Subject: Driverless parcel vehicle, 100 a year

Hello,

We supply delivery vehicles to parcel carriers. Their customers now want to collect at the kerb, so we need a driverless vehicle carrying lockers that people open themselves. We expect to sell 100 a year.

It should carry 200 kg of parcels in at least 20 compartments. Each must take a parcel of 200 x 80 x 300 mm, and seven or more must take 200 x 180 x 300 mm. Some carriers will want other cargo units, so two people must be able to change the empty locker unit whole, with hand tools and a trolley but no hoist.

It must reach 15 km/h and work a four-hour round with stops on one charge, on 48 V to suit our chargers. It climbs short 10 degree ramps fully loaded. On a 10 degree side slope the body may lean no more than 5 degrees further. The outer front wheel must turn within a 2.2 m radius. With the wheels straight, keep it within 1,900 mm long, 850 mm wide and 1,800 mm high. It may weigh 320 kg empty and needs 110 mm of ground clearance when loaded.

If it touches someone ahead or behind, loses power, or has its stop button pressed, it must stop within 4 m on the level. Staff must then be able to push a dead vehicle away.

Our depots stock 3.50-10 tyres on 10 inch wheels with four studs on a 100 mm circle; please use them. We also supply the roof scanner: 103 mm across, 71 mm high, one central M6 thread and two 4 mm dowels 88 mm apart. It must see all round over the body. The vehicle lives outdoors, from -20 to 50 °C, to IP44.

The works cost should stay under 28,000 euros, without driving software. A frame and sheet-metal shop will build it. It has no moulding presses, and all tooling together may cost 40,000 euros.

Regards,
Purchasing

The designer's answer:

**What 520 kg asks of the running gear**

I size for the limits: 320 kg empty plus 200 kg of parcels. On a 10 degree ramp the slope takes 520 x 9.81 x sin 10° = 886 N. Rolling resistance at 1.5% adds 76 N. At a tyre radius of 218 mm that is 210 N m at the wheels. A level corner load is 1.28 kN. The other hard cases are a stop from 15 km/h, a side slope under a tall body, and steering at a standstill.

**Lockers on both sides, electronics at the ends**

Twenty compartments behind doors on one side would need a longer or much taller body. I put eleven doors on each flank, back to back against a centre wall. The locker box is 986 mm long and its compartments are about 349 mm deep. Eight are tall and fourteen are low. The clear way in is about 229 x 94 mm for a low one and 229 x 210 mm for a tall one.

The box could lift out upwards, but that needs a hoist and a roof that comes off with its scanner. Instead it slides out sideways through a tunnel between two closed bays. Two runners slide on acetal strips whose ramped ends pick up a box that arrives slightly low. Angles above the box stop it from tipping when half drawn. Eight corner plates hold it, and two plugs connect it.

The frame is welded from mild steel box tube, mostly 40 x 40 x 2 and 30 x 30 x 2 mm. The shop can saw this and weld it in simple fixtures. The 26 kg battery hangs low between the axles. The box is 1.5 mm aluminium sheet, located by tabs in slots, because steel of that thickness would weigh nearly three times as much.

**One motor or two**

Hub motors without gears would each have to give half of 210 N m directly, and would need two controllers. One 1.5 kW motor behind a 16:1 gearbox needs 210 / 16 = 13 N m. At 3,000 rpm the wheels turn at 188 rpm, which gives 15.4 km/h. I buy the rigid axle complete with gears and differential, since gear cutting for 100 axles does not suit this shop or its tooling budget. It gives 72 N m rated and 220 N m peak, so the ramp is peak work.

**Steering without scrubbing**

Skid steering saves the kingpins. At a friction of 0.7, though, turning on the spot could take 0.7 x 2,550 N x 0.385 m / 0.507 m x 0.218 m, about 300 N m on each side, as each wheel stands 0.507 m from the vehicle's middle. I steer the front wheels with a bought rack and a 200 W servo.

The wheels turn 29 degrees inside and 25 outside. I estimate 80 N m at the two kingpins together at a standstill. The rack's rated 1.2 kN on a 90 mm arm gives 108 N m near straight ahead. At full lock the inner wheel's lever shrinks to about 60 mm while the outer's stays near 90 mm. With the moment shared equally, the rated force then gives about 86 N m. That is only 8% above an estimate, so the moment must be measured; short turns can use the rack's 3 kN peak.

**Keeping a tall body upright**

Independent suspension needs arms and pivots at every corner. A rigid axle needs one triangular arm and one lateral rod, which suits sawn tube and weld fixtures. Each wheel has a coil-over with 30 mm of travel either way.

The four springs, 24 N/mm at 198 mm from the middle, give 4 x 24,000 x 0.198² = 3.8 kN m/rad in roll. That is too soft for a 1.6 m vehicle. A 16 mm anti-roll bar on each axle adds an estimated 2.9 kN m/rad.

Front braking puts 1,260 N x 0.218 m = 275 N m through the front beam into its arm. The beam therefore has a 5 mm wall and the front arm tubes 3 mm. Welded straight to that wall, the arms would bend it to an estimated 170 MPa in a hard stop, only a factor of 1.4 below yield. An 8 mm plate between each arm and the beam takes the moment to the beam's top and bottom edges instead. Even without the wall's help it sees only 5² / 8² of that stress, about 66 MPa.

**Stopping when the power has gone**

A motor brake alone would act on one axle and depend on the drive train. Each wheel has a disc and a 25 mm caliper piston. At a pad friction of 0.4 a caliper gives 14 N at the tyre per bar. With 45 bar in front and 0.3 of that behind, the total is 1.64 kN.

Stored pressure waits behind a valve that opens when its current stops. Stop button, contact edges and supply monitoring share one safety loop. A spring-applied brake on the motor holds the parked vehicle: 16 x 16 = 256 N m against 193 N m on the ramp. A key switch on the tail releases the brakes from a small buffer battery, so that staff can push and steer a dead vehicle.

**A curved skin without moulds**

Injection moulds would use up the tooling money. Flat sheet cannot follow the rounded nose. Nose, tail, skirts, roof and hood are vacuum formed in ABS over simple tools, then routed. This asks for 3 degrees of draft and generous radii. The skirt is symmetrical, so one tool makes both. The few small shapes that would need a mould, such as the lamp housings, are printed in nylon.

The plastic roof carries no scanner load. A beam between the frame's headers carries a mast, a flange and a turned drum, with the scanner's M6 screw and dowel holes on top. The scanner has no rain cap. Its four posts would hide about 8 degrees each, and a cap that is open all round would not keep out splashes from the side.

**Doors, water and heat**

Each door is a shallow aluminium pan on a concealed hinge rod. Its hook stands inside the foam seal's line, out of reach of a blade. The latches are bought, and their leads run in closed ducts.

Two fans blow filtered air into the rear bay. It crosses under the roof and leaves through the front bay's floor. Seals, membrane grommets and drains keep spray out of both bays.

**Cables and hoses**

The main harness runs under the deck, tied to bars between the battery hangers, and enters the bays through grommets. Brake hoses and servo leads hang in loops between frame and axle. The box disconnects at two round plugs. The nose has two more, on loops long enough to draw it off before unplugging.

**Assembly and service**

The frame is welded and coated first. Bay floors, coil-overs, both finished axles and the anti-roll bars follow, then battery and brake unit, the equipped bulkheads, deck and canopy. Mast, nose, tail, roof, scanner and skirts come next. The box slides in near the end, before the wheels.

Fuses sit behind a screwed cover in the tail. Nose and tail come off with the box in place. A battery change means taking off the right skirt.

**Check against the brief**

- Payload 200 kg: the running gear is sized for it; the box is to be load tested.
- Compartments: met, 22, eight of them tall, all larger than the parcels asked for.
- Box change: plates, plugs and slides need only hand tools; the effort for two people is to be tested.
- Speed: 15.4 km/h at rated motor speed, without tyre squash. Below a rolling radius of 212 mm, to be measured, it misses 15 km/h and needs a faster motor.
- Four hours: 48 V x 40 Ah / 450 W = 4.3 h at an estimated mean draw, to be tested. A lithium pack loses more than this margin at -20 °C, so a larger or heated one has to be worked out. Full speed throughout, loaded, would give about 2.6 h.
- 48 V: the battery fits. The charge relay needs 12 V from the charger's pilot pins, so the buyer must confirm that the depots' chargers give it.
- Ramp: 210 N m needed, 220 available. The margin is thin, so the motor's maker must confirm the peak, and motor heating is to be tested.
- Side slope: estimated lean 3.5 degrees, to be tested.
- Turning radius: 1.9 m by the outer wheel's angle and 2.15 m by the inner's, at mid-tyre. The tyre's edge adds 0.05 m, which at worst uses up the 2.2 m, so it is to be measured. The tyres scrub a little between the two.
- Size: met, about 1,699 x 771 x 1,597 mm. At full lock the front tyres stand out to about 910 mm.
- Mass: estimated 250 kg, to be weighed.
- Ground clearance: 126 mm under the frame's posts at the set ride height. Tyre squash and extra spring sag at the full 520 kg could take 10 mm or more of this, so it is to be tested. Full spring travel takes another 30 mm. That falls below 110 mm, so the buyer must say whether the limit is for standing only. Ending the posts level with the front contact edge would give back 12 mm.
- Stop: 1.64 kN / 520 kg = 3.15 m/s², so 2.8 m plus reaction time, to be tested. The contact edges are 650 mm wide on a 760 mm body and miss its corners, so they must be widened.
- Pushing a dead vehicle: provided for; effort to be tested.
- Tyres and wheel fixing: met, 3.50-10 and 4 x 100 mm.
- Scanner: the fixing is met. So is the all-round view, as nothing else on the vehicle reaches above the scanner's foot at 1,526 mm. The scanner must meet IP44 by itself, which needs the buyer's word.
- IP44 and -20 to 50 °C: to be tested.
- Works cost and tooling: not costed, which has to be done before release. Sawn tube, laser-cut sheet, formed shells and the bought axle serve it.

Two weak spots remain. The contact edges crush by about 30 mm, which covers a stop from 1.5 km/h at best, so the scanners must slow the vehicle first. That now hangs on the driving software: each end needs a safety-rated laser scanner for outdoor use that opens the safety loop. Its field must grow and shrink with speed, yet always be longer than the whole stopping distance, to be tested on ramps too. The pair may cost several thousand euros. The joints between front beam and arms see an estimated 66 MPa in a hard stop. That is a factor of 3.5 below yield, but a crack could cost the steering, so they need a fatigue test.

The model that follows has only a plain laser scanner in the nose and none in the tail, so a safe stop short of a person is still missed. The type of safety scanner, its openings and mounts at both ends and its wiring into the safety loop have to be worked out. This, the wider contact edges, a battery for -20 °C, the costing and the buyer's word on roof scanner, chargers and ground clearance hold up the release.

design.py (build123d, millimetres) builds the pieces and their assembly, and ends with product, the parts list, where each made piece names the folder of its shop programs. Its other words: bodies: what moves as one, the first standing still; joins: how the copies of a body hold; joints: a tree, each at 0 in the pose drawn; stops: copies that meet at the end of a range; loops: pins that close a linkage; couples: gears, screws, belts and cables; rolls: how it runs on the floor; springs: their two ends; cables: drawn only; order: each copy with the way it comes from, and how far; show: about six seconds of the product at work; along: threaded on before the wire is fixed; bends: pressed aside as the other moves; carries: the load of its use; yearly: how many are made in a year; spec: the ratings, loads, sizes and flows of such a product; drives: what moves each axis; tools: tool points with their payload; unit: two parts of one bought reducer or screw. Part 1 of 6:

FILE: design.py
"""Driverless parcel locker robot. Its nose points to -y, its left side to +x; the origin is on the road, midway between the axles."""
import functools
import math

from build123d import *


SIDES = (1, -1)

# Outer skin
HALF_WIDTH = 380
TUNNEL = 505  # half length of the opening that takes the locker box
SEAM = 1
TAPE = 0.1  # adhesive tape under bonded trim
SKIN = 3  # wall of the formed shells
DRAFT = 3
SILL_Z, WAIST_Z, LINTEL_Z, EAVE_Z = 222, 532, 1200, 1262
ARCH_R, ARCH_Z = 242, 230
NOSE = dict(apex=802, sweep=9, bow=1500, corner=90)  # in plan
TAIL = dict(apex=718, sweep=4, bow=3000, corner=70)
CHIN_Z, FLARE = 183, 45
SLOT_Z, SLOT_H, SLOT_END = 222, 30, 650  # the scanner's slot
NOSE_RISE = [(FLARE - 22, CHIN_Z - 40, 0), (FLARE, 198, 30), (FLARE, 259, 14), (0, 296, 40), (0, EAVE_Z + 30, 0)]  # (ahead of the plan, z, radius)
TAIL_FLARE, BAY = 34, 54
TAIL_RISE = [(TAIL_FLARE, SILL_Z - 40, 0), (TAIL_FLARE, 276, 14), (0, 306, 45), (0, 562, 25), (BAY, 608, 25), (BAY, 1178, 25), (14, 1216, 25), (14, EAVE_Z + 30, 0)]
FACE_EDGE, FACE_Z, FACE_CORNER, PILLAR_CORNER = 658, 614, 108, 40
FACE_SINK, FACE_SETBACK, FACE_GAP, BROW_R = 17, 9, 5, 11.5
WINDOW_W, WINDOW_Z, FRAME_LAP = 580, (676, 1222), 5
LAMP_X, LAMP_Z, LAMP_D, LAMP_FLOOR, LAMP_WALL = 244, 425, 39, 722, 2.5
LAMP_HOLE = 44  # the lamp is pushed into a grommet from behind
BAND_Z, BAND_H, BAND_END, BAND_T = 450, 16, 610, 2
LENS_T, LENS_SEAT = 1.5, BAND_T + 2 * TAPE
INDICATOR_X, INDICATOR_H = 295, 10  # the light strip runs on into the lamp's corner
INDICATOR_LEAD = (-BAND_END - 20, BAND_Z)  # (y, z)
LAMP_OUTLINE = [(184, 452, 6), (222, 398, 14), (334, 398, 14), (346, 452, 6)]
PLATE_W, PLATE_H, PLATE_Z, PLATE_T = 308, 100, 365, 1.5
HOLDER_W = 30  # the flat plate's ends stand off the bowed nose on two wedges
SONAR_D = 20
CORNER_SONAR, SKIRT_SONAR = (662, 520), (184, 495)  # (y, z)
TAIL_SONARS, TAIL_SONAR_Z = (-240, -80, 80, 240), 505
PILLAR_Y, SCREEN_Z, KEYPAD_Z, READER_Z, STEM_D = 568, 1149, 1000, 1062, 22.5
CONSOLE_W, CONSOLE_H, CONSOLE_Z, CONSOLE_LAP, CONSOLE_RIM = 300, 200, 1010, 18, 2
STOP_AT, CHARGE_AT, SWITCH_AT = (240, 1090), (-160, 520), (160, 520)  # (x, z), all above the rear bay's floor
TOW_SWITCH_AT, TOW_SOCKET_AT = (-240, 1090), (-240, 1040)
CHARGE_D, SOCKET_HOLE = 40.5, 16.5
TAIL_LAMP_X, TAIL_LAMP_Z = 272, 840
SERVICE_W, SERVICE_H, SERVICE_Z, SERVICE_LAP = 420, 220, 755, 24  # the opening before the fuse boxes, and the lap of its cover
SERVICE_T, GASKET_T, GASKET_GAP = 2, 3, 2
FAN_X, FAN_PITCH, FAN_D, FILTER_W, FILTER_T, FILTER_BASE, MAT_T = 64, 105, 114, 124, 16, 3, 6  # 120 mm fans and their louvred filters

# Roof
RIM_Z, ROOF_Z, BEVEL = 1286, 1316, 34
ROOF_T, ROOF_GAP, SOLE_W, SOLE_T = 4, 3, 24, 4  # the roof's rim squeezes the sole of a weather strip by a quarter
CROWN_HALF, CROWN_H, CROWN_Y = 250, 36, 430
HOOD_HALF, HOOD_Y, HOOD_Z, HOOD_SLOPE = 336, 300, 1454, 40
HOOD_SHOULDER, HOOD_FLAT = (252, 1418), 150
GRILLE_T, GRILLE_SLOT, GRILLE_PITCH, GRILLE_RIBS = 3, 8, 16, 8
EDGE_CAMERA_Z, EDGE_CAMERA_STEM = 1301, 12
DRUM_D, DRUM_H, DRUM_WALL, DRUM_TOP, DRUM_LIP, DRUM_LIP_H, DRUM_RING_T = 148, 63, 15, 15, 153, 14, 8
DRUM_FOOT_D, DRUM_FOOT_H, DRUM_SCREW_CIRCLE = 146, 12, 137
LIDAR_SEAL, DRUM_SEAL, CORD, GROOVE_W, GROOVE_H = 96, 122, 2, 2.7, 1.5  # bores of the O-rings under lidar and drum, squeezed by a quarter
DRUM_SINK, MAST_D, MAST_WALL, MAST_TAP, MAST_DRILL, MAST_BEAM = 11.2, 60, 10, 14, 17, (60, 40, 3)
LIDAR_D, LIDAR_H = 103, 71
ANTENNA_X, ANTENNA_Y = 180, 380

# Face
CARRIER_Y, CARRIER_HALF, CARRIER_Z, CARRIER_FOOT = 738, 296, (656, 1227), 30
EYE_X, EYE_Z, EYE_D, EYE_RING, EYE_H = 142, 1106, 149, 8, 14
EYE_BOARD_D, EYE_LEAD_D, EYE_SCREW_CIRCLE = 152, 16, 90
TEXT_W, TEXT_H, TEXT_Z = 488, 122, 943
BOARD_T, STANDOFF_H = 1.6, 8
HAND_HOLE, PILLAR_SOCKET = (-190, -50, 940, 1090, 30), (-93, 700)  # in the carrier's side walls: y from the bulkhead, and z
JUNCTION, JUNCTION_ZS = (30, 60, 20), (545, 400)  # gather the nose's leads above and below the bay's floor

# Wheels: along a wheel's axis, sizes count outward from the kingpin
AXLE_Y, TYRE_R, TYRE_W, RIM_R, BEAD_R, RIM_W = 385, 218, 96, 140, 127, 76
KINGPIN_X, WHEEL_OUT = 260, 70
BEAD_GRIP = 0.6  # the beads are moulded under size
STUD_CIRCLE, PILOT_D, HUB_FACE, DISC_T, NAVE_T = 100, 58, 72, 4, 11  # 4 x 100 wheel fixing
STUD_D, STUD_PITCH, STUD_L, CONE_D = 12, 1.5, 38, 21  # M12 x 1.5 with 60 degree cone seats
DISC_D, DISC_OUT, CALIPER_R, CYLINDER_D, CYLINDER_BACK = 180, 50, 77.5, 34, 14  # the 25 mm piston presses from radius 65 to 90
EAR_X, EAR_PITCH, EAR_R, CALIPER_SLOT = 96, 72, 12, 38  # the caliper's screws stand outside the disc's rim
PISTON_D, BLEED_LEAN = 25, 30  # the bleed nipple leaves the top of the bore and leans inboard, clear of the bracket
HUB_D, HUB_FLANGE_D, HUB_FLANGE_T, HUB_BORE = 64, 120, 10, 42
INNER_BEARING, OUTER_BEARING = (25, 52, 15), (20, 47, 14)  # 6205 and 6204
HUB_START, HUB_END, STUB_END = 41, 86, 107
AXLE_WASHER_D, AXLE_WASHER_T = 27, 5
KNUCKLE_D, KNUCKLE_HALF, KNUCKLE_H, SHOULDER_D = 76, 22, 55.2, 32
KNUCKLE_TAP, KNUCKLE_DRILL, NIPPLE_TAP, RELIEF_R, LAND = 15, 19, 9, 4.7, 2
KINGPIN_D, BUSH_D, BUSH_L, BUSH_FLANGE_D, BUSH_FLANGE_T = 16, 20, 20, 30, 2

# Frame
TUBE, SMALL_TUBE, DEEP_TUBE, WALL, TUBE_R = 40, 30, 60, 2, 3
FRAME_Z, RAIL_X, CROSS_Y, END_HALF = 505, 250, 145, 335
BULKHEAD_T, DECK_T, DECK_HALF, BULKHEAD_HALF = 2, 3, 340, 376.4
HANGER_X, DROP_X, DROP_Z, POST_X, SILL_X = 130, 110, 126, 315, 330
TRAY_T, TRAY_HALF, TRAY_H = 3, 320, 50
FRAME_TOP, FRAME_FOOT = FRAME_Z + TUBE / 2, FRAME_Z - TUBE / 2
BAY_Y = TUNNEL + BULKHEAD_T
END_Y, POST_Y = BAY_Y + TUBE / 2, BAY_Y + SMALL_TUBE / 2
CANOPY_T, NOTCH_Y, NOTCH_Z = 2, 453, 1240
HEADER_Z = EAVE_Z - CANOPY_T - SMALL_TUBE / 2
RIVET_NUT_D, RIVET_NUT_L = 7, 12  # M5
RUNG_W, RUNG_T, RUNG_Z = 20, 6, 433
BRACE_ANGLE, BRACE_RUN = 30, BAY_Y - CROSS_Y - SMALL_TUBE / 2
LEAD_IN = 60  # mitre at the ends of the guides for box and battery
GROMMET_D, GROMMET_GRIP = 24, 0.6
HATCH_X, HATCH_Y, HATCH_D = 60, 600, 56  # cable ways through the bays' floors
BAY_DRAIN_X, BAY_DRAIN_D = 330, 16  # a drain at each side of a bay, for either camber
ARCH_LINER_X, ARCH_LINER_W, ARCH_LINER_T, ARCH_LINER_SPAN = 318, 92, 2, 500
ARCH_LINER_R, ARCH_LINER_Z = 256, 506  # radius and crown: the tyre clears them at full lock with the bump stop squeezed flat
BUMPERS = ((812, 155), (765, 195))  # (distance of the bar from the middle, height), front and rear
BUMPER_HALF, EDGE_DEPTH, EDGE_RAIL = 325, 46, 8

# Suspension and steering
WHEEL_TRAVEL, BUMP_STROKE, DROOP_STROKE = 30, 38, 32
BUFFER_L, RETAINER_RECESS = 23, 3  # the bump stop touches after 19 and gives the last 11 of the travel
LUG_T, LUG_REACH, LUG_LEAD_IN, EYE_R, BALL_D, PIN_D = 5, 32, 1.5, 17, 22, 10
BALL_L, SPACER_D, FORK_PLAY = 22, 18, 0.6  # a ball with its spacers goes into its fork with this play, which the bolt then closes
LUG_GAP = BALL_L + FORK_PLAY
SHANK_L, JAM_AT, JAM_T, LONG_LUG_T = 45, 20, 6, 8
LONG_LUG_NECK, LONG_LUG_TOE, LONG_LUG_FOOT = 22, 8, (-56, 124)  # the foot spreads the lateral rod's force along the beam
ARM_Z, ARM_X, ARM_ANGLE, APEX_W, APEX_L = 203, 28, 21, 100, 25
PIVOT_Y = TUBE / 2 + LUG_REACH
APEX_REACH, APEX_EYE_R, APEX_EYE_T, APEX_SHOULDER_D, SEAT_LEAD_IN = 26, 20, 15, 19, 0.5
PIVOT_D, PIVOT_W, PIVOT_BALL, PIVOT_GRIP = 22, 7, 18, 0.02  # GE 10 FW to ISO 12240-1, and the interference of its seat
CLIP_GROOVE_D, CLIP_GROOVE_W, CLIP_BORE, CLIP_T, CLIP_GAP = 23, 1.1, 19.2, 1, 6  # groove to DIN 472 for a bore of 22
ARM_Y = PIVOT_Y + APEX_REACH + APEX_L
FOOT_T, FOOT_W, FOOT_H, FOOT_PITCH, PAD_Y = 6, 50, 84, 58, AXLE_Y - 30
ARM_PLATE_W, ARM_PLATE_T = 90, 8  # between the front beam's back wall and an arm
FRONT_ARM_RUN, REAR_ARM_RUN = AXLE_Y - TUBE / 2 - ARM_PLATE_T - ARM_Y, PAD_Y - FOOT_T - ARM_Y
BEAM_HALF, FORK_T, FORK_W, FORK_L = 213, 8, 36, 95
FRONT_BEAM_WALL, FRONT_BEAM_R, FRONT_ARM_WALL, FRONT_ARM_R = 5, 7.5, 3, 4.5  # heavy tube, as the braking moment passes from the beam into the arms
LOCK_STOP_T, LOCK_STOP_H = 10, DEEP_TUBE - 2  # the inner knuckle meets it at 30 degrees
SHOCK_X, SHOCK_Z = RAIL_X - TUBE / 2 - LUG_REACH, TYRE_R + DEEP_TUBE / 2 + FORK_T + LUG_REACH
SHOCK_L, LOWER_SEAT, UPPER_SEAT = FRAME_Z - SHOCK_Z, 36, 30
SPRING_WIRE, SPRING_D, SPRING_COILS, SPRING_FREE, SPRING_L = 7, 56, 8.5, 191, SHOCK_L - LOWER_SEAT - UPPER_SEAT  # 24 N/mm; drawn laden; 190 N at full droop
BAR_D, BAR_X, BAR_Z, BAR_BEND, BAR_TIP = 16, 142, 285, 32, 25  # anti-roll bars, 2900 N m/rad each: laden, the body leans 3.5 degrees on a slope of 10
BLOCK_X, BLOCK_W, BLOCK_L, BLOCK_H, BLOCK_PITCH, BLOCK_PAD_T = 100, 20, 60, 13, 40, 10
BAR_Y, BAR_EYE_R, BAR_EYE_T, BAR_BUSH_D = BAY_Y + TUBE + BLOCK_PAD_T + BLOCK_H, 22, 8, 30
LATERAL_X, LATERAL_Y = -150, BAY_Y - LUG_REACH
STEER_T, STEER_BEND, STEER_BACK, STEER_IN = 12, 26, 90, 16  # the arms lean in for angles of 29 and 25 degrees; at full lock arm and tie rod are 41 degrees short of dead centre
RACK_BACK, RACK_Z, RACK_HALF, RACK_PAD, RACK_TRAVEL, PINION_D, PINION_BACK, TOWER_H = 95, 243, 115, 12, 39, 24, 22.2, 34
BELLOWS_L = 60
TIE_Z = RACK_Z + RACK_PAD + BALL_L / 2
GEAR_RATIO, MOTOR_RISE, COUNTER_CENTRES, MOTOR_CENTRES, CASE_HALF, MOTOR_FACE, MOTOR_BOLTS = 16, 37, 80.4, 140.8, 40, 50, 116

# Locker box
SHEET, BOX_X, COLUMN_PITCH, MULLION = 1.5, 378, 322, 20
FLOOR_Z, ROW_PITCH = 593, 116
COLUMNS = {-COLUMN_PITCH: (2, 1, 1, 1), 0: (2, 2, 1), COLUMN_PITCH: (2, 1, 1, 1)}  # door heights in rows, from the bottom
BOX_H, BOX_Y, OPENING = 5 * ROW_PITCH, (3 * COLUMN_PITCH + MULLION) / 2, (COLUMN_PITCH - MULLION) / 2
DOOR_W, DOOR_T, DOOR_GAP, WASHER_T = 296, 18, 4, 1.6
DOOR_BACK_T, HINGE_POST = 1, (15, 50, WALL)
HINGE_IN, HINGE_EDGE, HINGE_D, HINGE_HOLE = 10, 12, 6, 6.3
HINGE_X, HINGE_Y = BOX_X - HINGE_IN, HINGE_EDGE + DOOR_GAP / 2 - OPENING
STOP_X, STOP_LAND, SEAL_T, SEAL_LAND = 351.5, 24, 12, 10  # a shut door squeezes the semi-closed-cell EPDM foam by 30%, with 3 kPa
HOOK_L, HOOK_H, HOOK_T, HOOK_IN, BOLT_LIFT = 29, 18, 3, 15.5, 6  # the hook stands inside the seal's line, where no blade reaches it
MOUTH = (-HOOK_IN - 3, 4.5 - HOOK_IN)  # room for the hook's swing, from the partition
LATCH_X, LATCH_L, LATCH_T, LATCH_H = STOP_X - SHEET, 60, 20, 58
DUCT, DUCT_L, DUCT_HOLE, PLAY = 30, BOX_H + 2, 14, 0.3  # the tube for a column's latch leads
LOOM_X, LOOM_Y = LATCH_X - LATCH_L - PLAY - DUCT / 2, OPENING - DUCT / 2
LID_W, LID_H, TAB_L = 48, 14, 20  # the lid over the ducts, and the tabs that locate the sheets
RUNNER_Y, RUNNER_H, RUNNER_HALF, SLIDE_W, SLIDE_T = 425, 50, 370, 70, 15
SIDE_GUIDE_W, SIDE_PLAY = 25, 1
KEEPER, KEEPER_Z = (40, 25, 3), 1232
GUIDE_ZS, GUIDE_T, GUIDE_H, GUIDE_HALF, CORNER_Y, CORNER_T = (FLOOR_Z - 37, FLOOR_Z + BOX_H + SHEET + 37), 12, 25, 366, 475, 3
CORNER_TAP, CORNER_DRILL = 15, 18
LOCK_PANEL_W, LOCK_Z, LOCK_RETURN = 313, 561, 22
DRAIN_D, DRAIN_IN = 5, 12  # at each door's lower free corner
LOCK_BOARD_W, LOCK_BOARD_L, LOCK_BOARD_X = 200, 104, 150
COVER_Y, COVER_H, COVER_FLANGE, STUD_HOLE = LOCK_PANEL_W / 2 - SHEET - SEAM, 53, 18, 4  # the cover over both lock boards
LATCH_PLUGS, KEY_PLUG, PLUG_ROW = [16 * k for k in range(-5, 6)], 22, 36


# ---------------------------------------------------------------- sketches and features that many pieces share

CUT, KEEP = Mode.SUBTRACT, Mode.INTERSECT
ACROSS = Plane.XZ  # sketch in x and z, extrude toward the nose
FAR = 1000


def tan(degrees):
    return math.tan(math.radians(degrees))


def polar(radius, degrees):
    return radius * math.cos(math.radians(degrees)), radius * math.sin(math.radians(degrees))


def line_of(corners, inset=0, closed=True):
    """Lines and arcs through corners (u, v, radius), moved to their left by inset."""
    spots, count, turns = [Vector(c[0], c[1]) for c in corners], len(corners), []
    for k, spot in enumerate(spots):
        come, go = (spot - spots[k - 1]).normalized(), (spots[(k + 1) % count] - spot).normalized()
        if not closed and k in (0, count - 1):
            come = go = go if k == 0 else come
        angle = math.atan2(come.cross(go).Z, come.dot(go))
        left = Vector(0, 0, 1).cross(come + go).normalized()
        spot += left * (inset / math.cos(angle / 2))
        radius = corners[k][2] - inset * math.copysign(1, angle) if corners[k][2:] and corners[k][2] else 0
        leg, bulge = radius * abs(math.tan(angle / 2)), math.copysign(radius / math.cos(angle / 2) - radius, angle)
        turns.append((spot - come * leg, spot + left * bulge, spot + go * leg) if radius > 0 else (spot,))
    edges = []
    for k, turn in enumerate(turns):
        if len(turn) == 3:
            edges.append(Edge.make_three_point_arc(*turn))
        if (closed or k < count - 1) and (turns[(k + 1) % count][0] - turn[-1]).length > 1e-6:
            edges.append(Edge.make_line(turn[-1], turns[(k + 1) % count][0]))
    return Wire(edges)


def outline(corners, inset=0):
    """The sketch inside corners that run anticlockwise."""
    return Face(line_of(corners, inset))


def oblong(u0, u1, v0, v1, radius=0):
    return [(u0, v0, radius), (u1, v0, radius), (u1, v1, radius), (u0, v1, radius)]


def both_sides(corners):
    """Corners of the +u half, followed by their mirror images."""
    return [*corners, *[(-c[0], *c[1:]) for c in reversed(corners) if c[0]]]


def pad(corners, plane, start, end, mode=Mode.ADD, inset=0):
    """Extrudes an outline from start to end along the plane's normal."""
    extrude(plane.offset(start) * outline(corners, inset), end - start, dir=plane.z_dir, mode=mode)


def block(xs, ys, zs, mode=Mode.ADD, radius=0):
    pad(oblong(*sorted(xs), *sorted(ys), radius), Plane.XY, *sorted(zs), mode)


def about(size, middle=0):
    return middle - size / 2, middle + size / 2


def rounds(d, plane, start, end, spots=((0, 0),), mode=Mode.ADD):
    """Round bosses at spots of the plane, from start to end along its normal."""
    circles = [plane.offset(start) * (Pos(*spot) * Face(Wire.make_circle(d / 2))) for spot in spots]
    extrude(circles, end - start, dir=plane.z_dir, mode=mode)


def holes(d, plane, spots=((0, 0),), start=-FAR, end=FAR):
    rounds(d, plane, start, end, spots, CUT)


def turned(corners, plane=Plane.XY, mode=Mode.ADD):
    """Revolves corners (radius, height) about the plane's normal."""
    revolve(plane * (Plane.XZ * outline(corners)), Axis(plane.origin, plane.z_dir), mode=mode)


def grid(us, vs):
    return [(u, v) for u in us for v in vs]


def circle_of(count, diameter, first=45):
    return [polar(diameter / 2, first + k * 360 / count) for k in range(count)]


def folded(path, t, plane, start, end, radius=None):
    """A sheet of thickness t, bent along path. The metal lies to the left of the path."""
    inner = radius or t
    turn = lambda a, b, c: (b[0] - a[0]) * (c[1] - b[1]) - (b[1] - a[1]) * (c[0] - b[0])
    corners = [path[0], *[(*b, inner + t * (turn(a, b, c) > 0)) for a, b, c in zip(path, path[1:], path[2:])], path[-1]]
    one, other = line_of(corners, 0, False), line_of(corners, t, False)
    section = Face(Wire([*one.edges(), *other.edges(), Edge.make_line(one @ 0, other @ 0), Edge.make_line(one @ 1, other @ 1)]))
    extrude(plane.offset(start) * section, end - start, dir=plane.z_dir)


def facing(origin, normal, x_dir=None):
    """A place whose z points along normal."""
    return Plane(origin, x_dir=x_dir or ((0, 1, 0) if abs(normal[0]) > 0.9 else (1, 0, 0)), z_dir=normal).location


# ---------------------------------------------------------------- outer skin

def end_plan(apex, sweep, bow, corner, back=TUNNEL):
    """Corners of one end of the body in plan, pointing to +y."""
    tip = apex + bow / math.cos(math.radians(sweep)) - bow
    x = (HALF_WIDTH - (tip - TUNNEL) * tan(DRAFT)) / (1 - tan(sweep) * tan(DRAFT))
    return both_sides([(HALF_WIDTH + (TUNNEL - back) * tan(DRAFT), back, 0), (x, tip - x * tan(sweep), corner), (0, tip, bow)])


def to_front(corners, setback=0):
    return [(-u, setback - v, r) for u, v, r in corners]


NOSE_PLAN = to_front(end_plan(**NOSE, back=TUNNEL - 120))
FACE_PLAN = to_front(end_plan(**NOSE, back=TUNNEL - 120), FACE_SETBACK)
TAIL_PLAN = end_plan(**TAIL, back=TUNNEL - 120)
LEDGE = 12  # fall of the ledge under the face, degrees
FACE_RECESS = [(-FAR, FACE_Z + 22 - (FAR - FACE_EDGE) * tan(LEDGE)), (-FACE_EDGE, FACE_Z + 22, FACE_CORNER), (-FACE_EDGE, EAVE_Z + 5, PILLAR_CORNER), (0, EAVE_Z + 5), (0, 2 * FAR), (-FAR, 2 * FAR)]
SLOT_OUTLINE = oblong(-NOSE["apex"] - FLARE - 15, -SLOT_END, *about(SLOT_H, SLOT_Z), 7)
WINDOW_OUTLINE = oblong(*about(WINDOW_W), *WINDOW_Z, 20)
LAMP_OUTLINES = [LAMP_OUTLINE, [(-x, z, r) for x, z, r in reversed(LAMP_OUTLINE)]]


def shell_body(plan, rise, way, inset):
    """The plan, carried up the side profile; way is -1 at the nose and 1 at the tail."""
    path = Plane((0, way * inset, 0), x_dir=(0, way, 0), z_dir=(way, 0, 0)) * line_of(rise, inset, False)
    with BuildPart() as body:
        sweep(Pos(path @ 0) * outline(plan, inset), path, normal=(0, 0, 1))
    return body.part


@functools.cache
def nose_body(inset):
    with BuildPart() as body:
        add(shell_body(NOSE_PLAN, NOSE_RISE, -1, inset))
        pad(FACE_RECESS, Plane.YZ, -FAR, FAR, CUT, -inset)
        brow = [e for e in body.edges(Select.LAST) if e.center().Z < EAVE_Z and (abs(e.center().X) > 1 or e.center().Y < SKIN + 1 - NOSE["apex"])
                and e.bounding_box().min.Z > FACE_Z - 30]
        fillet(brow, BROW_R - inset)
        pad(FACE_PLAN, Plane.XY, FACE_Z - 60, NOSE_RISE[-1][1], inset=FACE_SINK + inset)
        root = Plane.YZ * line_of(FACE_RECESS, -inset)
        fillet([e for e in body.edges(Select.LAST) if root.distance_to((0, e.center().Y, e.center().Z)) < 0.01
                and line_of(FACE_PLAN, FACE_SINK + inset).distance_to((e.center().X, e.center().Y, 0)) < 0.01], FACE_GAP - 0.2 + inset)
    return body.part


@functools.cache
def tail_body(inset):
    return shell_body(TAIL_PLAN, TAIL_RISE, 1, inset)


def pillar_holes(side, way):
    """(y, z) of the holes in one pillar: screen and keypad on the front right and rear left, a card reader on the others."""
    return [(way * PILLAR_Y, z) for z in ((SCREEN_Z, KEYPAD_Z) if side == way else (READER_Z,))]


def make_nose():
    with BuildPart() as nose:
        add(nose_body(0))
        block(about(FAR), (-FAR, -TUNNEL), (CHIN_Z, EAVE_Z), KEEP)
        add(nose_body(SKIN), mode=CUT)
        for opening in (WINDOW_OUTLINE, *LAMP_OUTLINES):
            pad(opening, ACROSS, 0, FAR, CUT)
        pad(SLOT_OUTLINE, Plane.YZ, -FAR, FAR, CUT)
        holes(2 * ARCH_R, Plane.YZ, [(-AXLE_Y, ARCH_Z)])
        holes(SONAR_D, Plane.YZ, [(-CORNER_SONAR[0], CORNER_SONAR[1])])
        holes(12, Plane.YZ, [INDICATOR_LEAD])
        for side in SIDES:
            holes(STEM_D, Plane.YZ, pillar_holes(side, -1), 0, side * FAR)
    return nose.part


def walls_of(form, plan, inset):
    """The upright faces of a form that lie on the plan."""
    return [f for f in form.faces() if abs(f.normal_at().Z) < 0.01 and line_of(plan, inset).distance_to((f.center().X, f.center().Y, 0)) < 0.01]


def bent_sheet(skin, t):
    with BuildPart() as sheet:
        thicken(skin, t)
    return sheet.part


def face_skin(inset, window=False):
    """The hollow side of a sheet that is bent round the face."""
    with BuildPart() as form:
        pad(FACE_PLAN, Plane.XY, FACE_Z + 6, EAVE_Z, inset=inset)
        pad(FACE_RECESS, Plane.YZ, -FAR, FAR, KEEP, FACE_GAP)
        if window:
            pad(WINDOW_OUTLINE, ACROSS, 0, FAR, CUT, FRAME_LAP)
    return walls_of(form.part, FACE_PLAN, inset)


def make_face_frame():
    return bent_sheet(face_skin(FACE_SINK, window=True), SKIN)


def make_face_window():
    return bent_sheet(face_skin(FACE_SINK - SKIN), SKIN)


TAIL_OPENINGS = {"console opening": oblong(*about(CONSOLE_W), *about(CONSOLE_H, CONSOLE_Z), 10), "service opening": oblong(*about(SERVICE_W), *about(SERVICE_H, SERVICE_Z), 20)}
TAIL_HOLES = [(STEM_D, STOP_AT), (STEM_D, SWITCH_AT), (CHARGE_D, CHARGE_AT), (STEM_D, TOW_SWITCH_AT), (SOCKET_HOLE, TOW_SOCKET_AT), *[(SONAR_D, (x, TAIL_SONAR_Z)) for x in TAIL_SONARS],
              *[(STEM_D, (s * TAIL_LAMP_X, TAIL_LAMP_Z)) for s in SIDES]]


FAN_SCREWS = grid(about(FAN_PITCH), about(FAN_PITCH))
CONSOLE_STUDS = grid(about(CONSOLE_W + CONSOLE_LAP), (*about(CONSOLE_H + CONSOLE_LAP), 0)) + grid(about((CONSOLE_W + CONSOLE_LAP) / 3), about(CONSOLE_H + CONSOLE_LAP))
CONSOLE_OUTLINE = oblong(*about(CONSOLE_W + 2 * CONSOLE_LAP), *about(CONSOLE_H + 2 * CONSOLE_LAP), 10)
TAIL_SCREWS = [(u, CONSOLE_Z + v) for u, v in CONSOLE_STUDS]
SERVICE_SCREWS = grid((*about(SERVICE_W + SERVICE_LAP), 0), about(SERVICE_H + SERVICE_LAP))
SERVICE_OUTLINE = oblong(*about(SERVICE_W + 2 * SERVICE_LAP), *about(SERVICE_H + 2 * SERVICE_LAP), SERVICE_LAP / 2)
SERVICE_HOLES = [*[(6.5, spot) for spot in SERVICE_SCREWS], *[(FAN_D, (s * FAN_X, 0)) for s in SIDES], *[(5, (s * FAN_X + u, v)) for s in SIDES for u, v in FAN_SCREWS]]


def make_tail():
    with BuildPart() as tail:
        add(tail_body(0))
        block(about(FAR), (TUNNEL, FAR), (SILL_Z, EAVE_Z), KEEP)
        add(tail_body(SKIN), mode=CUT)
        for opening in TAIL_OPENINGS.values():
            pad(opening, ACROSS, -FAR, 0, CUT)
        for d, spot in TAIL_HOLES:
            holes(d, ACROSS, [spot])
        holes(5, ACROSS, TAIL_SCREWS)
        holes(6.5, ACROSS, [(x, SERVICE_Z + z) for x, z in SERVICE_SCREWS])
        holes(2 * ARCH_R, Plane.YZ, [(AXLE_Y, ARCH_Z)])
        for side in SIDES:
            holes(STEM_D, Plane.YZ, pillar_holes(side, 1), 0, side * FAR)
    return tail.part


def make_service_cover():
    """Gives the way to both fuse boxes, and carries the fans."""
    with BuildPart() as cover:
        add(bowed_strip(FAR, FAR, SERVICE_T, TAIL["bow"] + GASKET_GAP))
        pad(SERVICE_OUTLINE, ACROSS, -FAR, FAR, KEEP)
        for d, spot in SERVICE_HOLES:
            holes(d, ACROSS, [spot])
    return cover.part


def make_service_gasket():
    with BuildPart() as gasket:
        add(bowed_strip(FAR, FAR, GASKET_T, TAIL["bow"] + GASKET_GAP - GASKET_T))
        pad(SERVICE_OUTLINE, ACROSS, -FAR, FAR, KEEP, 1)
        pad(SERVICE_OUTLINE, ACROSS, -FAR, FAR, CUT, 21)
        holes(6.5, ACROSS, SERVICE_SCREWS)
    return gasket.part


SKIRT_DEPTH, ARCH_LIP, ARCH_RELIEF = 36, 8, 40  # over the tyres the return is routed back to a short lip
SKIRT_NOTCH_Y, SKIRT_NOTCH_H = 465, 11  # under the box's corner blocks
SKIRT_NOTCHES = [oblong(*about(2 * (TUNNEL - SKIRT_NOTCH_Y), side * TUNNEL), *about(2 * SKIRT_NOTCH_H, WAIST_Z), 7) for side in SIDES]


def skirt_outline(inset):
    with BuildSketch() as sketch:
        add(outline(oblong(*about(2 * (TUNNEL - SEAM)), SILL_Z, WAIST_Z), inset))
        with Locations(*[(s * AXLE_Y, ARCH_Z) for s in SIDES]):
            Circle(ARCH_R + inset, mode=CUT)
        fillet(sketch.vertices(), 10 - inset)
    return sketch.face()


def skirt_body(inset, below=0):
    """Drawn lying on its rim: x along the robot, y up its side, z outward."""
    with BuildPart() as body:
        loft([Pos(0, 0, z) * skirt_outline(inset + z * tan(DRAFT)) for z in (-below, SKIRT_DEPTH - inset)], ruled=True)
        fillet(body.edges().group_by(Axis.Z)[-1], 7 - inset)
    return body.part


def arch_relief(side):
    middle = ARCH_R - 2 + ARCH_RELIEF / 2
    with BuildSketch() as relief:
        SlotArc(Edge.make_three_point_arc(*[(side * (AXLE_Y - u), ARCH_Z + v) for u, v in (polar(middle, angle) for angle in (12, 70, 126))]), ARCH_RELIEF)
    return relief.face()


def make_skirt():
    with BuildPart() as skirt:
        add(skirt_body(0))
        add(skirt_body(SKIN, 5), mode=CUT)
        extrude([arch_relief(side) for side in SIDES], SKIRT_DEPTH - ARCH_LIP, dir=(0, 0, 1), mode=CUT)
        for notch in SKIRT_NOTCHES:
            pad(notch, Plane.XY, -FAR, FAR, CUT)
        holes(SONAR_D, Plane.XY, [(s * SKIRT_SONAR[0], SKIRT_SONAR[1]) for s in SIDES])
    return skirt.part


ROOF_FRONT, ROOF_REAR = NOSE["apex"] - FACE_SINK, TAIL["apex"] + TAIL_RISE[-1][0]
ROOF_PLAN = [(u, v, r or 600) for u, v, r in end_plan(**{**TAIL, "apex": ROOF_REAR}) + to_front(end_plan(**{**NOSE, "apex": ROOF_FRONT}))]
EDGE_CAMERA_IN = 18
EDGE_CAMERAS = [(0, EDGE_CAMERA_IN - ROOF_FRONT), (HALF_WIDTH - EDGE_CAMERA_IN, 0), (0, ROOF_REAR - EDGE_CAMERA_IN), (EDGE_CAMERA_IN - HALF_WIDTH, 0)]
CROWN_R = (CROWN_HALF ** 2 + CROWN_H ** 2) / (2 * CROWN_H)
RISER_D = MAST_D + 6


def roof_body(inset, below=0):
    rim = [(below * tan(DRAFT), EAVE_Z - below), ((EAVE_Z - RIM_Z) * tan(DRAFT), RIM_Z), (-BEVEL, ROOF_Z), (-HALF_WIDTH, ROOF_Z)]
    levels = [edge @ 0 for edge in line_of(rim, inset, False).edges()]
    middle, r = ROOF_Z + CROWN_H - CROWN_R, CROWN_R - inset
    with BuildPart() as body:
        loft([Pos(0, 0, p.Y) * outline(ROOF_PLAN, -p.X) for p in levels], ruled=True)
        fillet([e for e in body.edges() if e.bounding_box().size.Z < 0.01 and e.center().Z > EAVE_Z + 5], 12 - inset)
        with BuildSketch(ACROSS.offset(-CROWN_Y), mode=Mode.PRIVATE) as crown:
            with Locations((0, middle)):
                Circle(r)
            add(outline(oblong(-FAR, FAR, ROOF_Z - 8, 2 * FAR)), mode=KEEP)
        extrude(crown.sketch, 2 * CROWN_Y)
        half = crown.sketch.face().split(Plane.YZ)
        for turn in (0, 180):
            revolve(Rot(0, 0, turn) * half, Axis((*polar(CROWN_Y, 90 + turn), 0), (0, 0, 1)), 180)
    return body.part


def make_roof():
    with BuildPart() as roof:
        add(roof_body(0))
        block(about(FAR), about(2 * FAR), (EAVE_Z + ROOF_GAP, 2 * FAR), KEEP)
        add(roof_body(ROOF_T, 5), mode=CUT)
        holes(RISER_D, Plane.XY, end=2 * FAR)  # for the mast
        holes(EDGE_CAMERA_STEM, Plane.XY, EDGE_CAMERAS, end=2 * FAR)
    return roof.part


def make_weather_strip():
    """Its sole lies on nose, tail and canopy; a lip laps over them outside, and another stands inside the roof's rim."""
    with BuildPart() as strip:
        pad(ROOF_PLAN, Plane.XY, -4, ROOF_GAP, inset=-2.5)
        pad(ROOF_PLAN, Plane.XY, -4, ROOF_GAP - SOLE_T, CUT, -1)
        pad(ROOF_PLAN, Plane.XY, ROOF_GAP, ROOF_GAP + 6, inset=ROOF_T + 0.6)
        pad(ROOF_PLAN, Plane.XY, ROOF_GAP, ROOF_GAP + 6, CUT, ROOF_T + 2.6)
        pad(ROOF_PLAN, Plane.XY, -FAR, FAR, CUT, SOLE_W)
    return strip.part


def hood_arch(below):
    lean = (HOOD_HALF - HOOD_SHOULDER[0]) / (HOOD_SHOULDER[1] - ROOF_Z)
    return both_sides([(HOOD_HALF + below * lean, ROOF_Z - below, 0), (*HOOD_SHOULDER, 170), (HOOD_FLAT, HOOD_Z, 340)])


def hood_body(inset, below=50):
    foot = HOOD_Y + 80 / tan(HOOD_SLOPE)
    with BuildPart() as body:
        pad(hood_arch(below + 2 * inset), ACROSS, -FAR, FAR, inset=inset)
        pad(both_sides([(foot, ROOF_Z - 80), (0, ROOF_Z + HOOD_Y * tan(HOOD_SLOPE))]), Plane.YZ, -FAR, FAR, KEEP, inset)
        fillet([e for e in body.edges() if abs(e.center().Y) > 50 and e.center().Z > ROOF_Z - 20], 9 - inset)
    return body.part


HOOD_MOUTH = both_sides([(HOOD_FLAT - 6, 154, 140), (HOOD_SHOULDER[0] - 12, 194, 100), (HOOD_HALF - 10, HOOD_Y + 30, 12)])
HOOD_MOUTHS = [HOOD_MOUTH, to_front(HOOD_MOUTH)]
DRUM_SCREWS, MAST_SCREWS = circle_of(4, DRUM_SCREW_CIRCLE, 0), circle_of(4, MAST_D - MAST_WALL)


def make_hood():
    with BuildPart() as hood:
        add(hood_body(0))
        block(about(FAR), about(FAR), (ROOF_Z + TAPE, 2 * FAR), KEEP)
        add(hood_body(SKIN), mode=CUT)
        for mouth in HOOD_MOUTHS:
            pad(mouth, Plane.XY, 0, 2 * FAR, CUT)
        holes(RISER_D, Plane.XY, end=2 * FAR)
    return hood.part


GRILLE_ARCH = [(x, (z - ROOF_Z) / math.sin(math.radians(HOOD_SLOPE)), r and 190) for x, z, r in hood_arch(120)]
GRILLE_PLANE = Plane((0, -HOOD_Y, ROOF_Z), (1, 0, 0), (0, -tan(HOOD_SLOPE), 1))


def make_grille():
    """Arched ribs on three spokes; the lower edge follows the roof's crown."""
    rise = CROWN_H / math.sin(math.radians(HOOD_SLOPE)) + 2
    radius = ((CROWN_HALF + 8) ** 2 + rise ** 2) / (2 * rise)
    with BuildPart() as grille:
        with BuildSketch(mode=Mode.PRIVATE) as slots:
            for k in range(GRILLE_RIBS):
                add(outline(GRILLE_ARCH, 18 + k * GRILLE_PITCH))
                add(outline(GRILLE_ARCH, 18 + k * GRILLE_PITCH + GRILLE_SLOT), mode=CUT)
            add(outline(oblong(-FAR, FAR, -FAR, 12)), mode=CUT)
            with Locations((0, rise - radius)):
                Circle(radius + 9, mode=CUT)
            with GridLocations(125, 0, 3, 1):
                Rectangle(8, FAR, mode=CUT)
        with BuildSketch():
            add(outline(GRILLE_ARCH, 6))
            add(outline(oblong(-FAR, FAR, -FAR, 1)), mode=CUT)
            with Locations((0, rise - radius)):
                Circle(radius, mode=CUT)
            add(slots.sketch, mode=CUT)
        extrude(amount=GRILLE_T)
    return grille.part


LIDAR_LEAD, LIDAR_DOWELS = (0, 30), grid((-44, 44), (0,))
LIDAR_HOLES = [(6.6, (0, 0)), (12, LIDAR_LEAD), *[(4.2, spot) for spot in LIDAR_DOWELS]]


def seal_groove(bore, face):
    turned(oblong(*about(GROOVE_W, (bore + CORD) / 2), face - GROOVE_H, face), mode=CUT)


def make_lidar_drum():
    r, lip, foot, inside = DRUM_D / 2, DRUM_LIP / 2, DRUM_FOOT_D / 2, DRUM_D / 2 - DRUM_WALL
    with BuildPart() as drum:
        turned([(inside, 0), (foot, 0), (foot, DRUM_FOOT_H), (r, DRUM_FOOT_H), (r, DRUM_H - DRUM_LIP_H), (lip, DRUM_H - DRUM_LIP_H), (lip, DRUM_H - 1), (lip - 1, DRUM_H),
                (0, DRUM_H), (0, DRUM_H - DRUM_TOP), (inside, DRUM_H - DRUM_TOP)])
        seal_groove(LIDAR_SEAL, DRUM_H)
        holes(5.5, Plane.XY, DRUM_SCREWS)
        for spot in DRUM_SCREWS:
            turned([(0, -DRUM_SINK / 2), (DRUM_SINK / 2, 0), (0, 0)], Plane((*spot, DRUM_H)), CUT)
        for d, spot in LIDAR_HOLES:
            holes(d, Plane.XY, [spot])
    return drum.part


def drum_ring_blank():
    return plain_ring(GROMMET_D, DRUM_LIP, DRUM_RING_T)


def make_drum_ring():
    """The drum's base flange, screwed to the mast on flange sealant just above the hood. Its O-ring lies inside the drum's screws."""
    with BuildPart() as ring:
        add(drum_ring_blank())
        seal_groove(DRUM_SEAL, DRUM_RING_T)
        holes(5.5, Plane.XY, MAST_SCREWS)
        holes(5, Plane.XY, DRUM_SCREWS)  # M5
    return ring.part


MAST_L = HOOD_Z + SEAM - EAVE_Z - MAST_BEAM[1]


def make_mast():
    """Carries the lidar on the frame, through roof and hood."""
    with BuildPart() as mast:
        turned(oblong(MAST_D / 2 - MAST_WALL, MAST_D / 2, 0, MAST_L))
        holes(5, Plane.XY, MAST_SCREWS, MAST_L - MAST_TAP)  # M5
        holes(4.2, Plane.XY, MAST_SCREWS, MAST_L - MAST_DRILL)
    return mast.part


def nose_layer(outer, inner, zs):
    """What lies between two distances ahead of the nose's upright wall."""
    with BuildPart() as layer:
        pad(NOSE_PLAN, Plane.XY, *zs, inset=-outer)
        pad(NOSE_PLAN, Plane.XY, *zs, CUT, -inner)
        block(about(FAR), (-FAR, -BAND_END), zs, KEEP)
    return layer.part


BAND_HALF, BEZEL_END = LAMP_OUTLINE[0][0] - 4, LAMP_OUTLINE[3][0] + 4


def make_left_lamp_housing():
    """A tub behind the lamp opening, with a bezel that carries on the black band."""
    with BuildPart() as housing:
        pad(LAMP_OUTLINE, ACROSS, LAMP_FLOOR, FAR, inset=-4)
        block((BAND_HALF + 0.5, BEZEL_END), (-FAR, 0), about(BAND_H, BAND_Z))
        add(nose_layer(BAND_T + TAPE, TAPE, (0, FAR)), mode=KEEP)
        pad(LAMP_OUTLINE, ACROSS, LAMP_FLOOR, FAR, inset=0.5)
        pad(NOSE_PLAN, Plane.XY, 0, FAR, KEEP, -BAND_T - TAPE)
        pad(LAMP_OUTLINE, ACROSS, LAMP_FLOOR + LAMP_WALL, FAR, CUT, 0.5 + LAMP_WALL)
        holes(LAMP_HOLE, ACROSS, [(LAMP_X, LAMP_Z)])
    return housing.part


def make_right_lamp_housing():
    with BuildPart() as housing:
        add(make_left_lamp_housing())
        mirror(about=Plane.YZ, mode=Mode.REPLACE)
    return housing.part


def lens_skin(opening):
    with BuildPart() as form:
        pad(NOSE_PLAN, Plane.XY, 0, FAR, inset=-LENS_SEAT)
        pad(opening, ACROSS, LAMP_FLOOR, FAR, KEEP, -2)
    return walls_of(form.part, NOSE_PLAN, -LENS_SEAT)


def make_left_lamp_lens():
    return bent_sheet(lens_skin(LAMP_OUTLINES[0]), LENS_T)


def make_right_lamp_lens():
    return bent_sheet(lens_skin(LAMP_OUTLINES[1]), LENS_T)


def bowed_strip(width, height, t, r=NOSE["bow"]):
    """Sheet rolled to a bow, the middle of its hollow side on the origin."""
    angle = 2 * math.degrees(math.asin(width / 2 / (r + t)))
    with BuildPart() as strip:
        revolve(Pos(0, r) * Rot(0, 0, -90 - angle / 2) * (Plane.XZ * outline(oblong(r, r + t, *about(height)))), Axis((0, r, 0), (0, 0, 1)), angle)
    return strip.part


def make_lamp_band():
    return bowed_strip(2 * BAND_HALF, BAND_H, BAND_T)


def make_plate_holder():
    with BuildPart() as holder:
        block((PLATE_W / 2 - HOLDER_W, PLATE_W / 2), about(PLATE_H), (-HOLDER_W, 0), radius=3)
        rounds(2 * NOSE["bow"], ACROSS, -FAR, FAR, [(0, -NOSE["bow"])], CUT)
    return holder.part


def make_number_plate():
    with BuildPart() as plate:
        block(about(PLATE_W), about(PLATE_H), (0, PLATE_T), radius=3)
    return plate.part


LINER_T, LINER_BACK, SCANNER_Y, SCANNER_D = 3, 642, -752, 66
SCANNER_SCREWS = grid((-44, 44), (SCANNER_Y,))
CEILING_Z, CEILING_BACK, CEILING_SCREW_ZS = SLOT_Z + SLOT_H / 2, LINER_BACK - 6, (-27, -14)
CEILING_SCREWS = grid((-DROP_X, DROP_X), CEILING_SCREW_ZS)


def slot_plate(gap):
    pad(to_front(end_plan(**NOSE), -FLARE), Plane.XY, 0, LINER_T, inset=SKIN + gap)
    block(about(FAR), (-LINER_BACK, 0), about(FAR), CUT)


def make_slot_floor():
    with BuildPart() as floor:
        slot_plate(0.15)
    return floor.part


def make_slot_ceiling():
    """Carries the planar scanner clear of the nose; its flange closes the slot at the back, and is screwed to the frame."""
    with BuildPart() as ceiling:
        slot_plate(1.5)
        folded([(-LINER_BACK, 0), (-CEILING_BACK, 0), (-CEILING_BACK, -SLOT_H - 2 * LINER_T)], LINER_T, Plane.YZ, *about(720))
        holes(SCANNER_D + 4, Plane.XY, [(0, SCANNER_Y)])
        holes(5.5, Plane.XY, SCANNER_SCREWS)
        holes(5.5, ACROSS, CEILING_SCREWS)
    return ceiling.part


CANOPY_SCREW_XS, BEAM_SCREW_XS, KEEPER_SCREW_XS = (-250, 250), (-15, 15), (-290, -100, 100, 290)
CANOPY_SCREWS, BEAM_SCREWS = (grid(xs, (-POST_Y, POST_Y)) for xs in (CANOPY_SCREW_XS, BEAM_SCREW_XS))
ROOF_SCREWS = grid((-262, 262), (-400, 400))


def make_canopy():
    """The tunnel's ceiling; its flanges are the silver strips above the lockers."""
    with BuildPart() as canopy:
        folded([(HALF_WIDTH, LINTEL_Z - EAVE_Z), (HALF_WIDTH, 0), (-HALF_WIDTH, 0), (-HALF_WIDTH, LINTEL_Z - EAVE_Z)], CANOPY_T, ACROSS, *about(2 * (TUNNEL - SEAM)))
        block(about(2 * POST_X + SMALL_TUBE), about(2 * POST_Y + SMALL_TUBE), (-CANOPY_T, 0), radius=5)
        for way in SIDES:
            block(about(FAR), (way * NOTCH_Y, way * FAR), (-FAR, NOTCH_Z - EAVE_Z), CUT)
        holes(6, Plane.XY, CANOPY_SCREWS + BEAM_SCREWS + ROOF_SCREWS)
    return canopy.part


BRACKET_T, BRACKET_W, BRACKET_LEG, CLINCH_HOLE = 2, 40, 34, 6.4
SHELL_SCREW_X, SHELL_SCREW_ZS, SKIRT_SCREW_X = 354, (670, 900, 1130), 305
SKIRT_SCREW_YS, TRAY_SCREW_Y = (-300, 300), 80


def bonded_bracket(reach, lean):
    """An angle that is bonded inside a shell, with a clinch nut at its origin."""
    with BuildPart() as bracket:
        folded([(-14, 0), (reach, 0), (reach - BRACKET_LEG * tan(lean), BRACKET_LEG)], BRACKET_T, ACROSS, *about(BRACKET_W))
        holes(CLINCH_HOLE, Plane.XY)
    return bracket.part


def make_shell_bracket():
    return bonded_bracket(HALF_WIDTH - SKIN - SHELL_SCREW_X - 0.2, DRAFT)


def make_skirt_bracket():
    return bonded_bracket(HALF_WIDTH - SKIN - SKIRT_SCREW_X - 0.1, 0)


def make_roof_bracket():
    top = ROOF_Z - ROOF_T - EAVE_Z - BRACKET_T - 0.1
    with BuildPart() as bracket:
        folded([(-14, 0), (18, 0), (18, top), (52, top)], BRACKET_T, ACROSS, *about(BRACKET_W))
        holes(CLINCH_HOLE, Plane.XY)
    return bracket.part


# ---------------------------------------------------------------- frame

SQUARE, SMALL, DEEP = (TUBE, TUBE, WALL), (SMALL_TUBE, SMALL_TUBE, WALL), (TUBE, DEEP_TUBE, 2.5)
FRONT_BEAM, FRONT_ARM = (TUBE, DEEP_TUBE, FRONT_BEAM_WALL), (SMALL_TUBE, SMALL_TUBE, FRONT_ARM_WALL)
TRAY_Z, TRAY_Y = ARM_Z + DEEP_TUBE / 2, CROSS_Y - SMALL_TUBE / 2
POST_L, HANGER_L = HEADER_Z - SMALL_TUBE / 2 - FRAME_TOP, FRAME_FOOT - TRAY_Z - 12
POST_Z = FRAME_TOP + POST_L / 2
DECK_SCREW_YS, SLIDE_SCREW_Y = (-200, 200), RUNNER_Y - 34
TUBES = {  # section, length, and where rivet nuts sit in the top wall
    "Rail": (SQUARE, 2 * BAY_Y, (-SLIDE_SCREW_Y, *DECK_SCREW_YS, SLIDE_SCREW_Y)),
    "End member": (SQUARE, 2 * END_HALF, (-300, 0, 300)),
    "Cross member": (SQUARE, 2 * RAIL_X - TUBE, ()),
    "Hanger": (SMALL, HANGER_L, ()),
    "Keel": (DEEP, 2 * SILL_X - SMALL_TUBE, ()),
    "Sill": (SMALL, 2 * TRAY_Y, ()),
    "Drop post": (SQUARE, FRAME_FOOT - DROP_Z, ()),
    "Body post": (SMALL, POST_L, (-270, 0, 270)),
    "Header": (SMALL, 2 * POST_X + SMALL_TUBE, CANOPY_SCREW_XS + BEAM_SCREW_XS),
    "Mast beam": (MAST_BEAM, 2 * POST_Y + SMALL_TUBE, ()),
    "Front bumper arm": (SMALL, BUMPERS[0][0] - SMALL_TUBE / 2 - BAY_Y - TUBE, ()),
    "Rear bumper arm": (SMALL, BUMPERS[1][0] - SMALL_TUBE / 2 - BAY_Y - TUBE, ()),
    "Bumper bar": (SMALL, 2 * BUMPER_HALF - 10, ()),
    "Front beam": (FRONT_BEAM, 2 * BEAM_HALF, ()),
    "Hinge post": (HINGE_POST, BOX_H - SHEET, ()),
    "Runner": ((TUBE, RUNNER_H, WALL), 2 * RUNNER_HALF, ()),
}


def box_tube(section, length, radius=TUBE_R):
    w, h, wall = section
    pad(oblong(*about(w), *about(h), radius), Plane.YZ, *about(length))
    pad(oblong(*about(w), *about(h), radius), Plane.YZ, *about(length), CUT, wall)


def sawn_tube(name, radius=TUBE_R):
    section, length, nuts = TUBES[name]
    with BuildPart() as tube:
        box_tube(section, length, radius)
        if nuts:
            holes(RIVET_NUT_D, Plane.XY, grid(nuts, (0,)), start=0)
    return tube.part


def make_rail():
    return sawn_tube("Rail")


def make_end_member():
    return sawn_tube("End member")


def make_cross_member():
    return sawn_tube("Cross member")


def make_hanger():
    return sawn_tube("Hanger")


def make_keel():
    return sawn_tube("Keel")


def make_sill():
    return sawn_tube("Sill")


def make_drop_post():
    return sawn_tube("Drop post")


def make_body_post():
    return sawn_tube("Body post")


def make_header():
    with BuildPart() as header:
        add(sawn_tube("Header"))
        holes(RIVET_NUT_D, ACROSS, grid(KEEPER_SCREW_XS, (0,)), end=0)
    return header.part

BEAM_HOLES, BEAM_ACCESS = [(y, x) for x, y in BEAM_SCREWS], 14


def make_mast_beam():
    """Spans from header to header under the roof; the lidar's cable runs inside it."""
    with BuildPart() as beam:
        add(sawn_tube("Mast beam"))
        holes(5.5, Plane.XY, BEAM_HOLES)
        holes(BEAM_ACCESS, Plane.XY, BEAM_HOLES, start=0)
        holes(GROMMET_D, Plane.XY, start=0)
    return beam.part


def make_front_bumper_arm():
    return sawn_tube("Front bumper arm")


def make_rear_bumper_arm():
    return sawn_tube("Rear bumper arm")


def make_bumper_bar():
    return sawn_tube("Bumper bar")


def make_front_beam():
    return sawn_tube("Front beam", FRONT_BEAM_R)


def make_runner():
    return sawn_tube("Runner")


def slanted_tube(run, angle, section=SMALL, radius=TUBE_R):
    """Mitred at both ends, to lie between two parallel faces that are run apart."""
    half, skew = run / math.cos(math.radians(angle)) / 2, SMALL_TUBE * tan(angle)
    with BuildPart() as tube:
        box_tube(section, 2 * run, radius)
        pad([(-half - skew, -SMALL_TUBE), (half - skew, -SMALL_TUBE), (half + skew, SMALL_TUBE), (skew - half, SMALL_TUBE)], Plane.XY, -FAR, FAR, KEEP)
    return tube.part


def make_brace():
    """Takes the axles' push and pull from the keel up to the front end member."""
    return slanted_tube(BRACE_RUN, BRACE_ANGLE)


def make_front_arm_tube():
    return slanted_tube(FRONT_ARM_RUN, ARM_ANGLE, FRONT_ARM, FRONT_ARM_R)


def make_rear_arm_tube():
    return slanted_tube(REAR_ARM_RUN, ARM_ANGLE)


RUNG_L = 2 * HANGER_X - SMALL_TUBE


def make_cable_rung():
    """The harness is tied to it between two hangers."""
    with BuildPart() as rung:
        Box(RUNG_L, RUNG_W, RUNG_T)
    return rung.part


def make_apex_block():
    with BuildPart() as apex:
        Box(APEX_W, APEX_L, SMALL_TUBE)
    return apex.part


def apex_eye_blank():
    with BuildPart() as eye:
        block((0, APEX_REACH), about(SMALL_TUBE), about(APEX_EYE_T))
        rounds(2 * APEX_EYE_R, Plane.XY, *about(APEX_EYE_T))
    return eye.part


def make_apex_eye():
    """Holds an axle's pivot bearing at the origin, between a shoulder and a retaining ring; its foot at +x is welded all round to the apex block."""
    seat, mouth = PIVOT_D - PIVOT_GRIP, APEX_EYE_T / 2
    with BuildPart() as eye:
        add(apex_eye_blank())
        holes(APEX_SHOULDER_D, Plane.XY)
        holes(seat, Plane.XY, start=-PIVOT_W / 2)
        holes(CLIP_GROOVE_D, Plane.XY, start=PIVOT_W / 2, end=PIVOT_W / 2 + CLIP_GROOVE_W)
        turned([(0, mouth - seat / 2 - SEAT_LEAD_IN), (seat / 2 + SEAT_LEAD_IN, mouth), (0, mouth)], mode=CUT)
    return eye.part


def make_arm_foot():
    with BuildPart() as foot:
        block(about(FOOT_W), about(FOOT_H), (0, FOOT_T), radius=8)
        holes(11, Plane.XY, grid((0,), about(FOOT_PITCH)))
    return foot.part


def lug_outline(reach):
    return [(-reach, -EYE_R), (EYE_R, -EYE_R, EYE_R), (EYE_R, EYE_R, EYE_R), (-reach, EYE_R)]


def lug(reach, t=LUG_T):
    """The eye is at the origin and the welded foot at -x."""
    with BuildPart() as plate:
        pad(lug_outline(reach), Plane.XY, *about(t))
        holes(PIN_D + 0.3, Plane.XY)
    return plate.part


def make_lug():
    """One cheek of a fork, with a lead-in round its inner face at -z."""
    with BuildPart() as plate:
        add(lug(LUG_REACH))
        chamfer(plate.faces().sort_by(Axis.Z)[0].outer_wire().edges().sort_by(Axis.X)[1:], LUG_LEAD_IN)
    return plate.part


def make_long_lug():
    """A gusset on the front beam; its neck leaves the lateral rod room to swing."""
    reach, (outer, inner) = LATERAL_Y - AXLE_Y - TUBE / 2, LONG_LUG_FOOT
    with BuildPart() as plate:
        pad([(-reach, outer), (LONG_LUG_TOE - reach, outer, 6), (-LONG_LUG_NECK, -EYE_R, 15), *lug_outline(reach)[1:3],
             (-LONG_LUG_NECK, EYE_R, 15), (LONG_LUG_TOE - reach, inner, 6), (-reach, inner)], Plane.XY, *about(LONG_LUG_T))
        holes(PIN_D + 0.3, Plane.XY)
    return plate.part


BATTERY_SCREWS, ACTUATOR_X = grid((-190, 190), (-90, 90)), 256
ACTUATOR_SCREWS = grid((ACTUATOR_X,), (-60, 60))
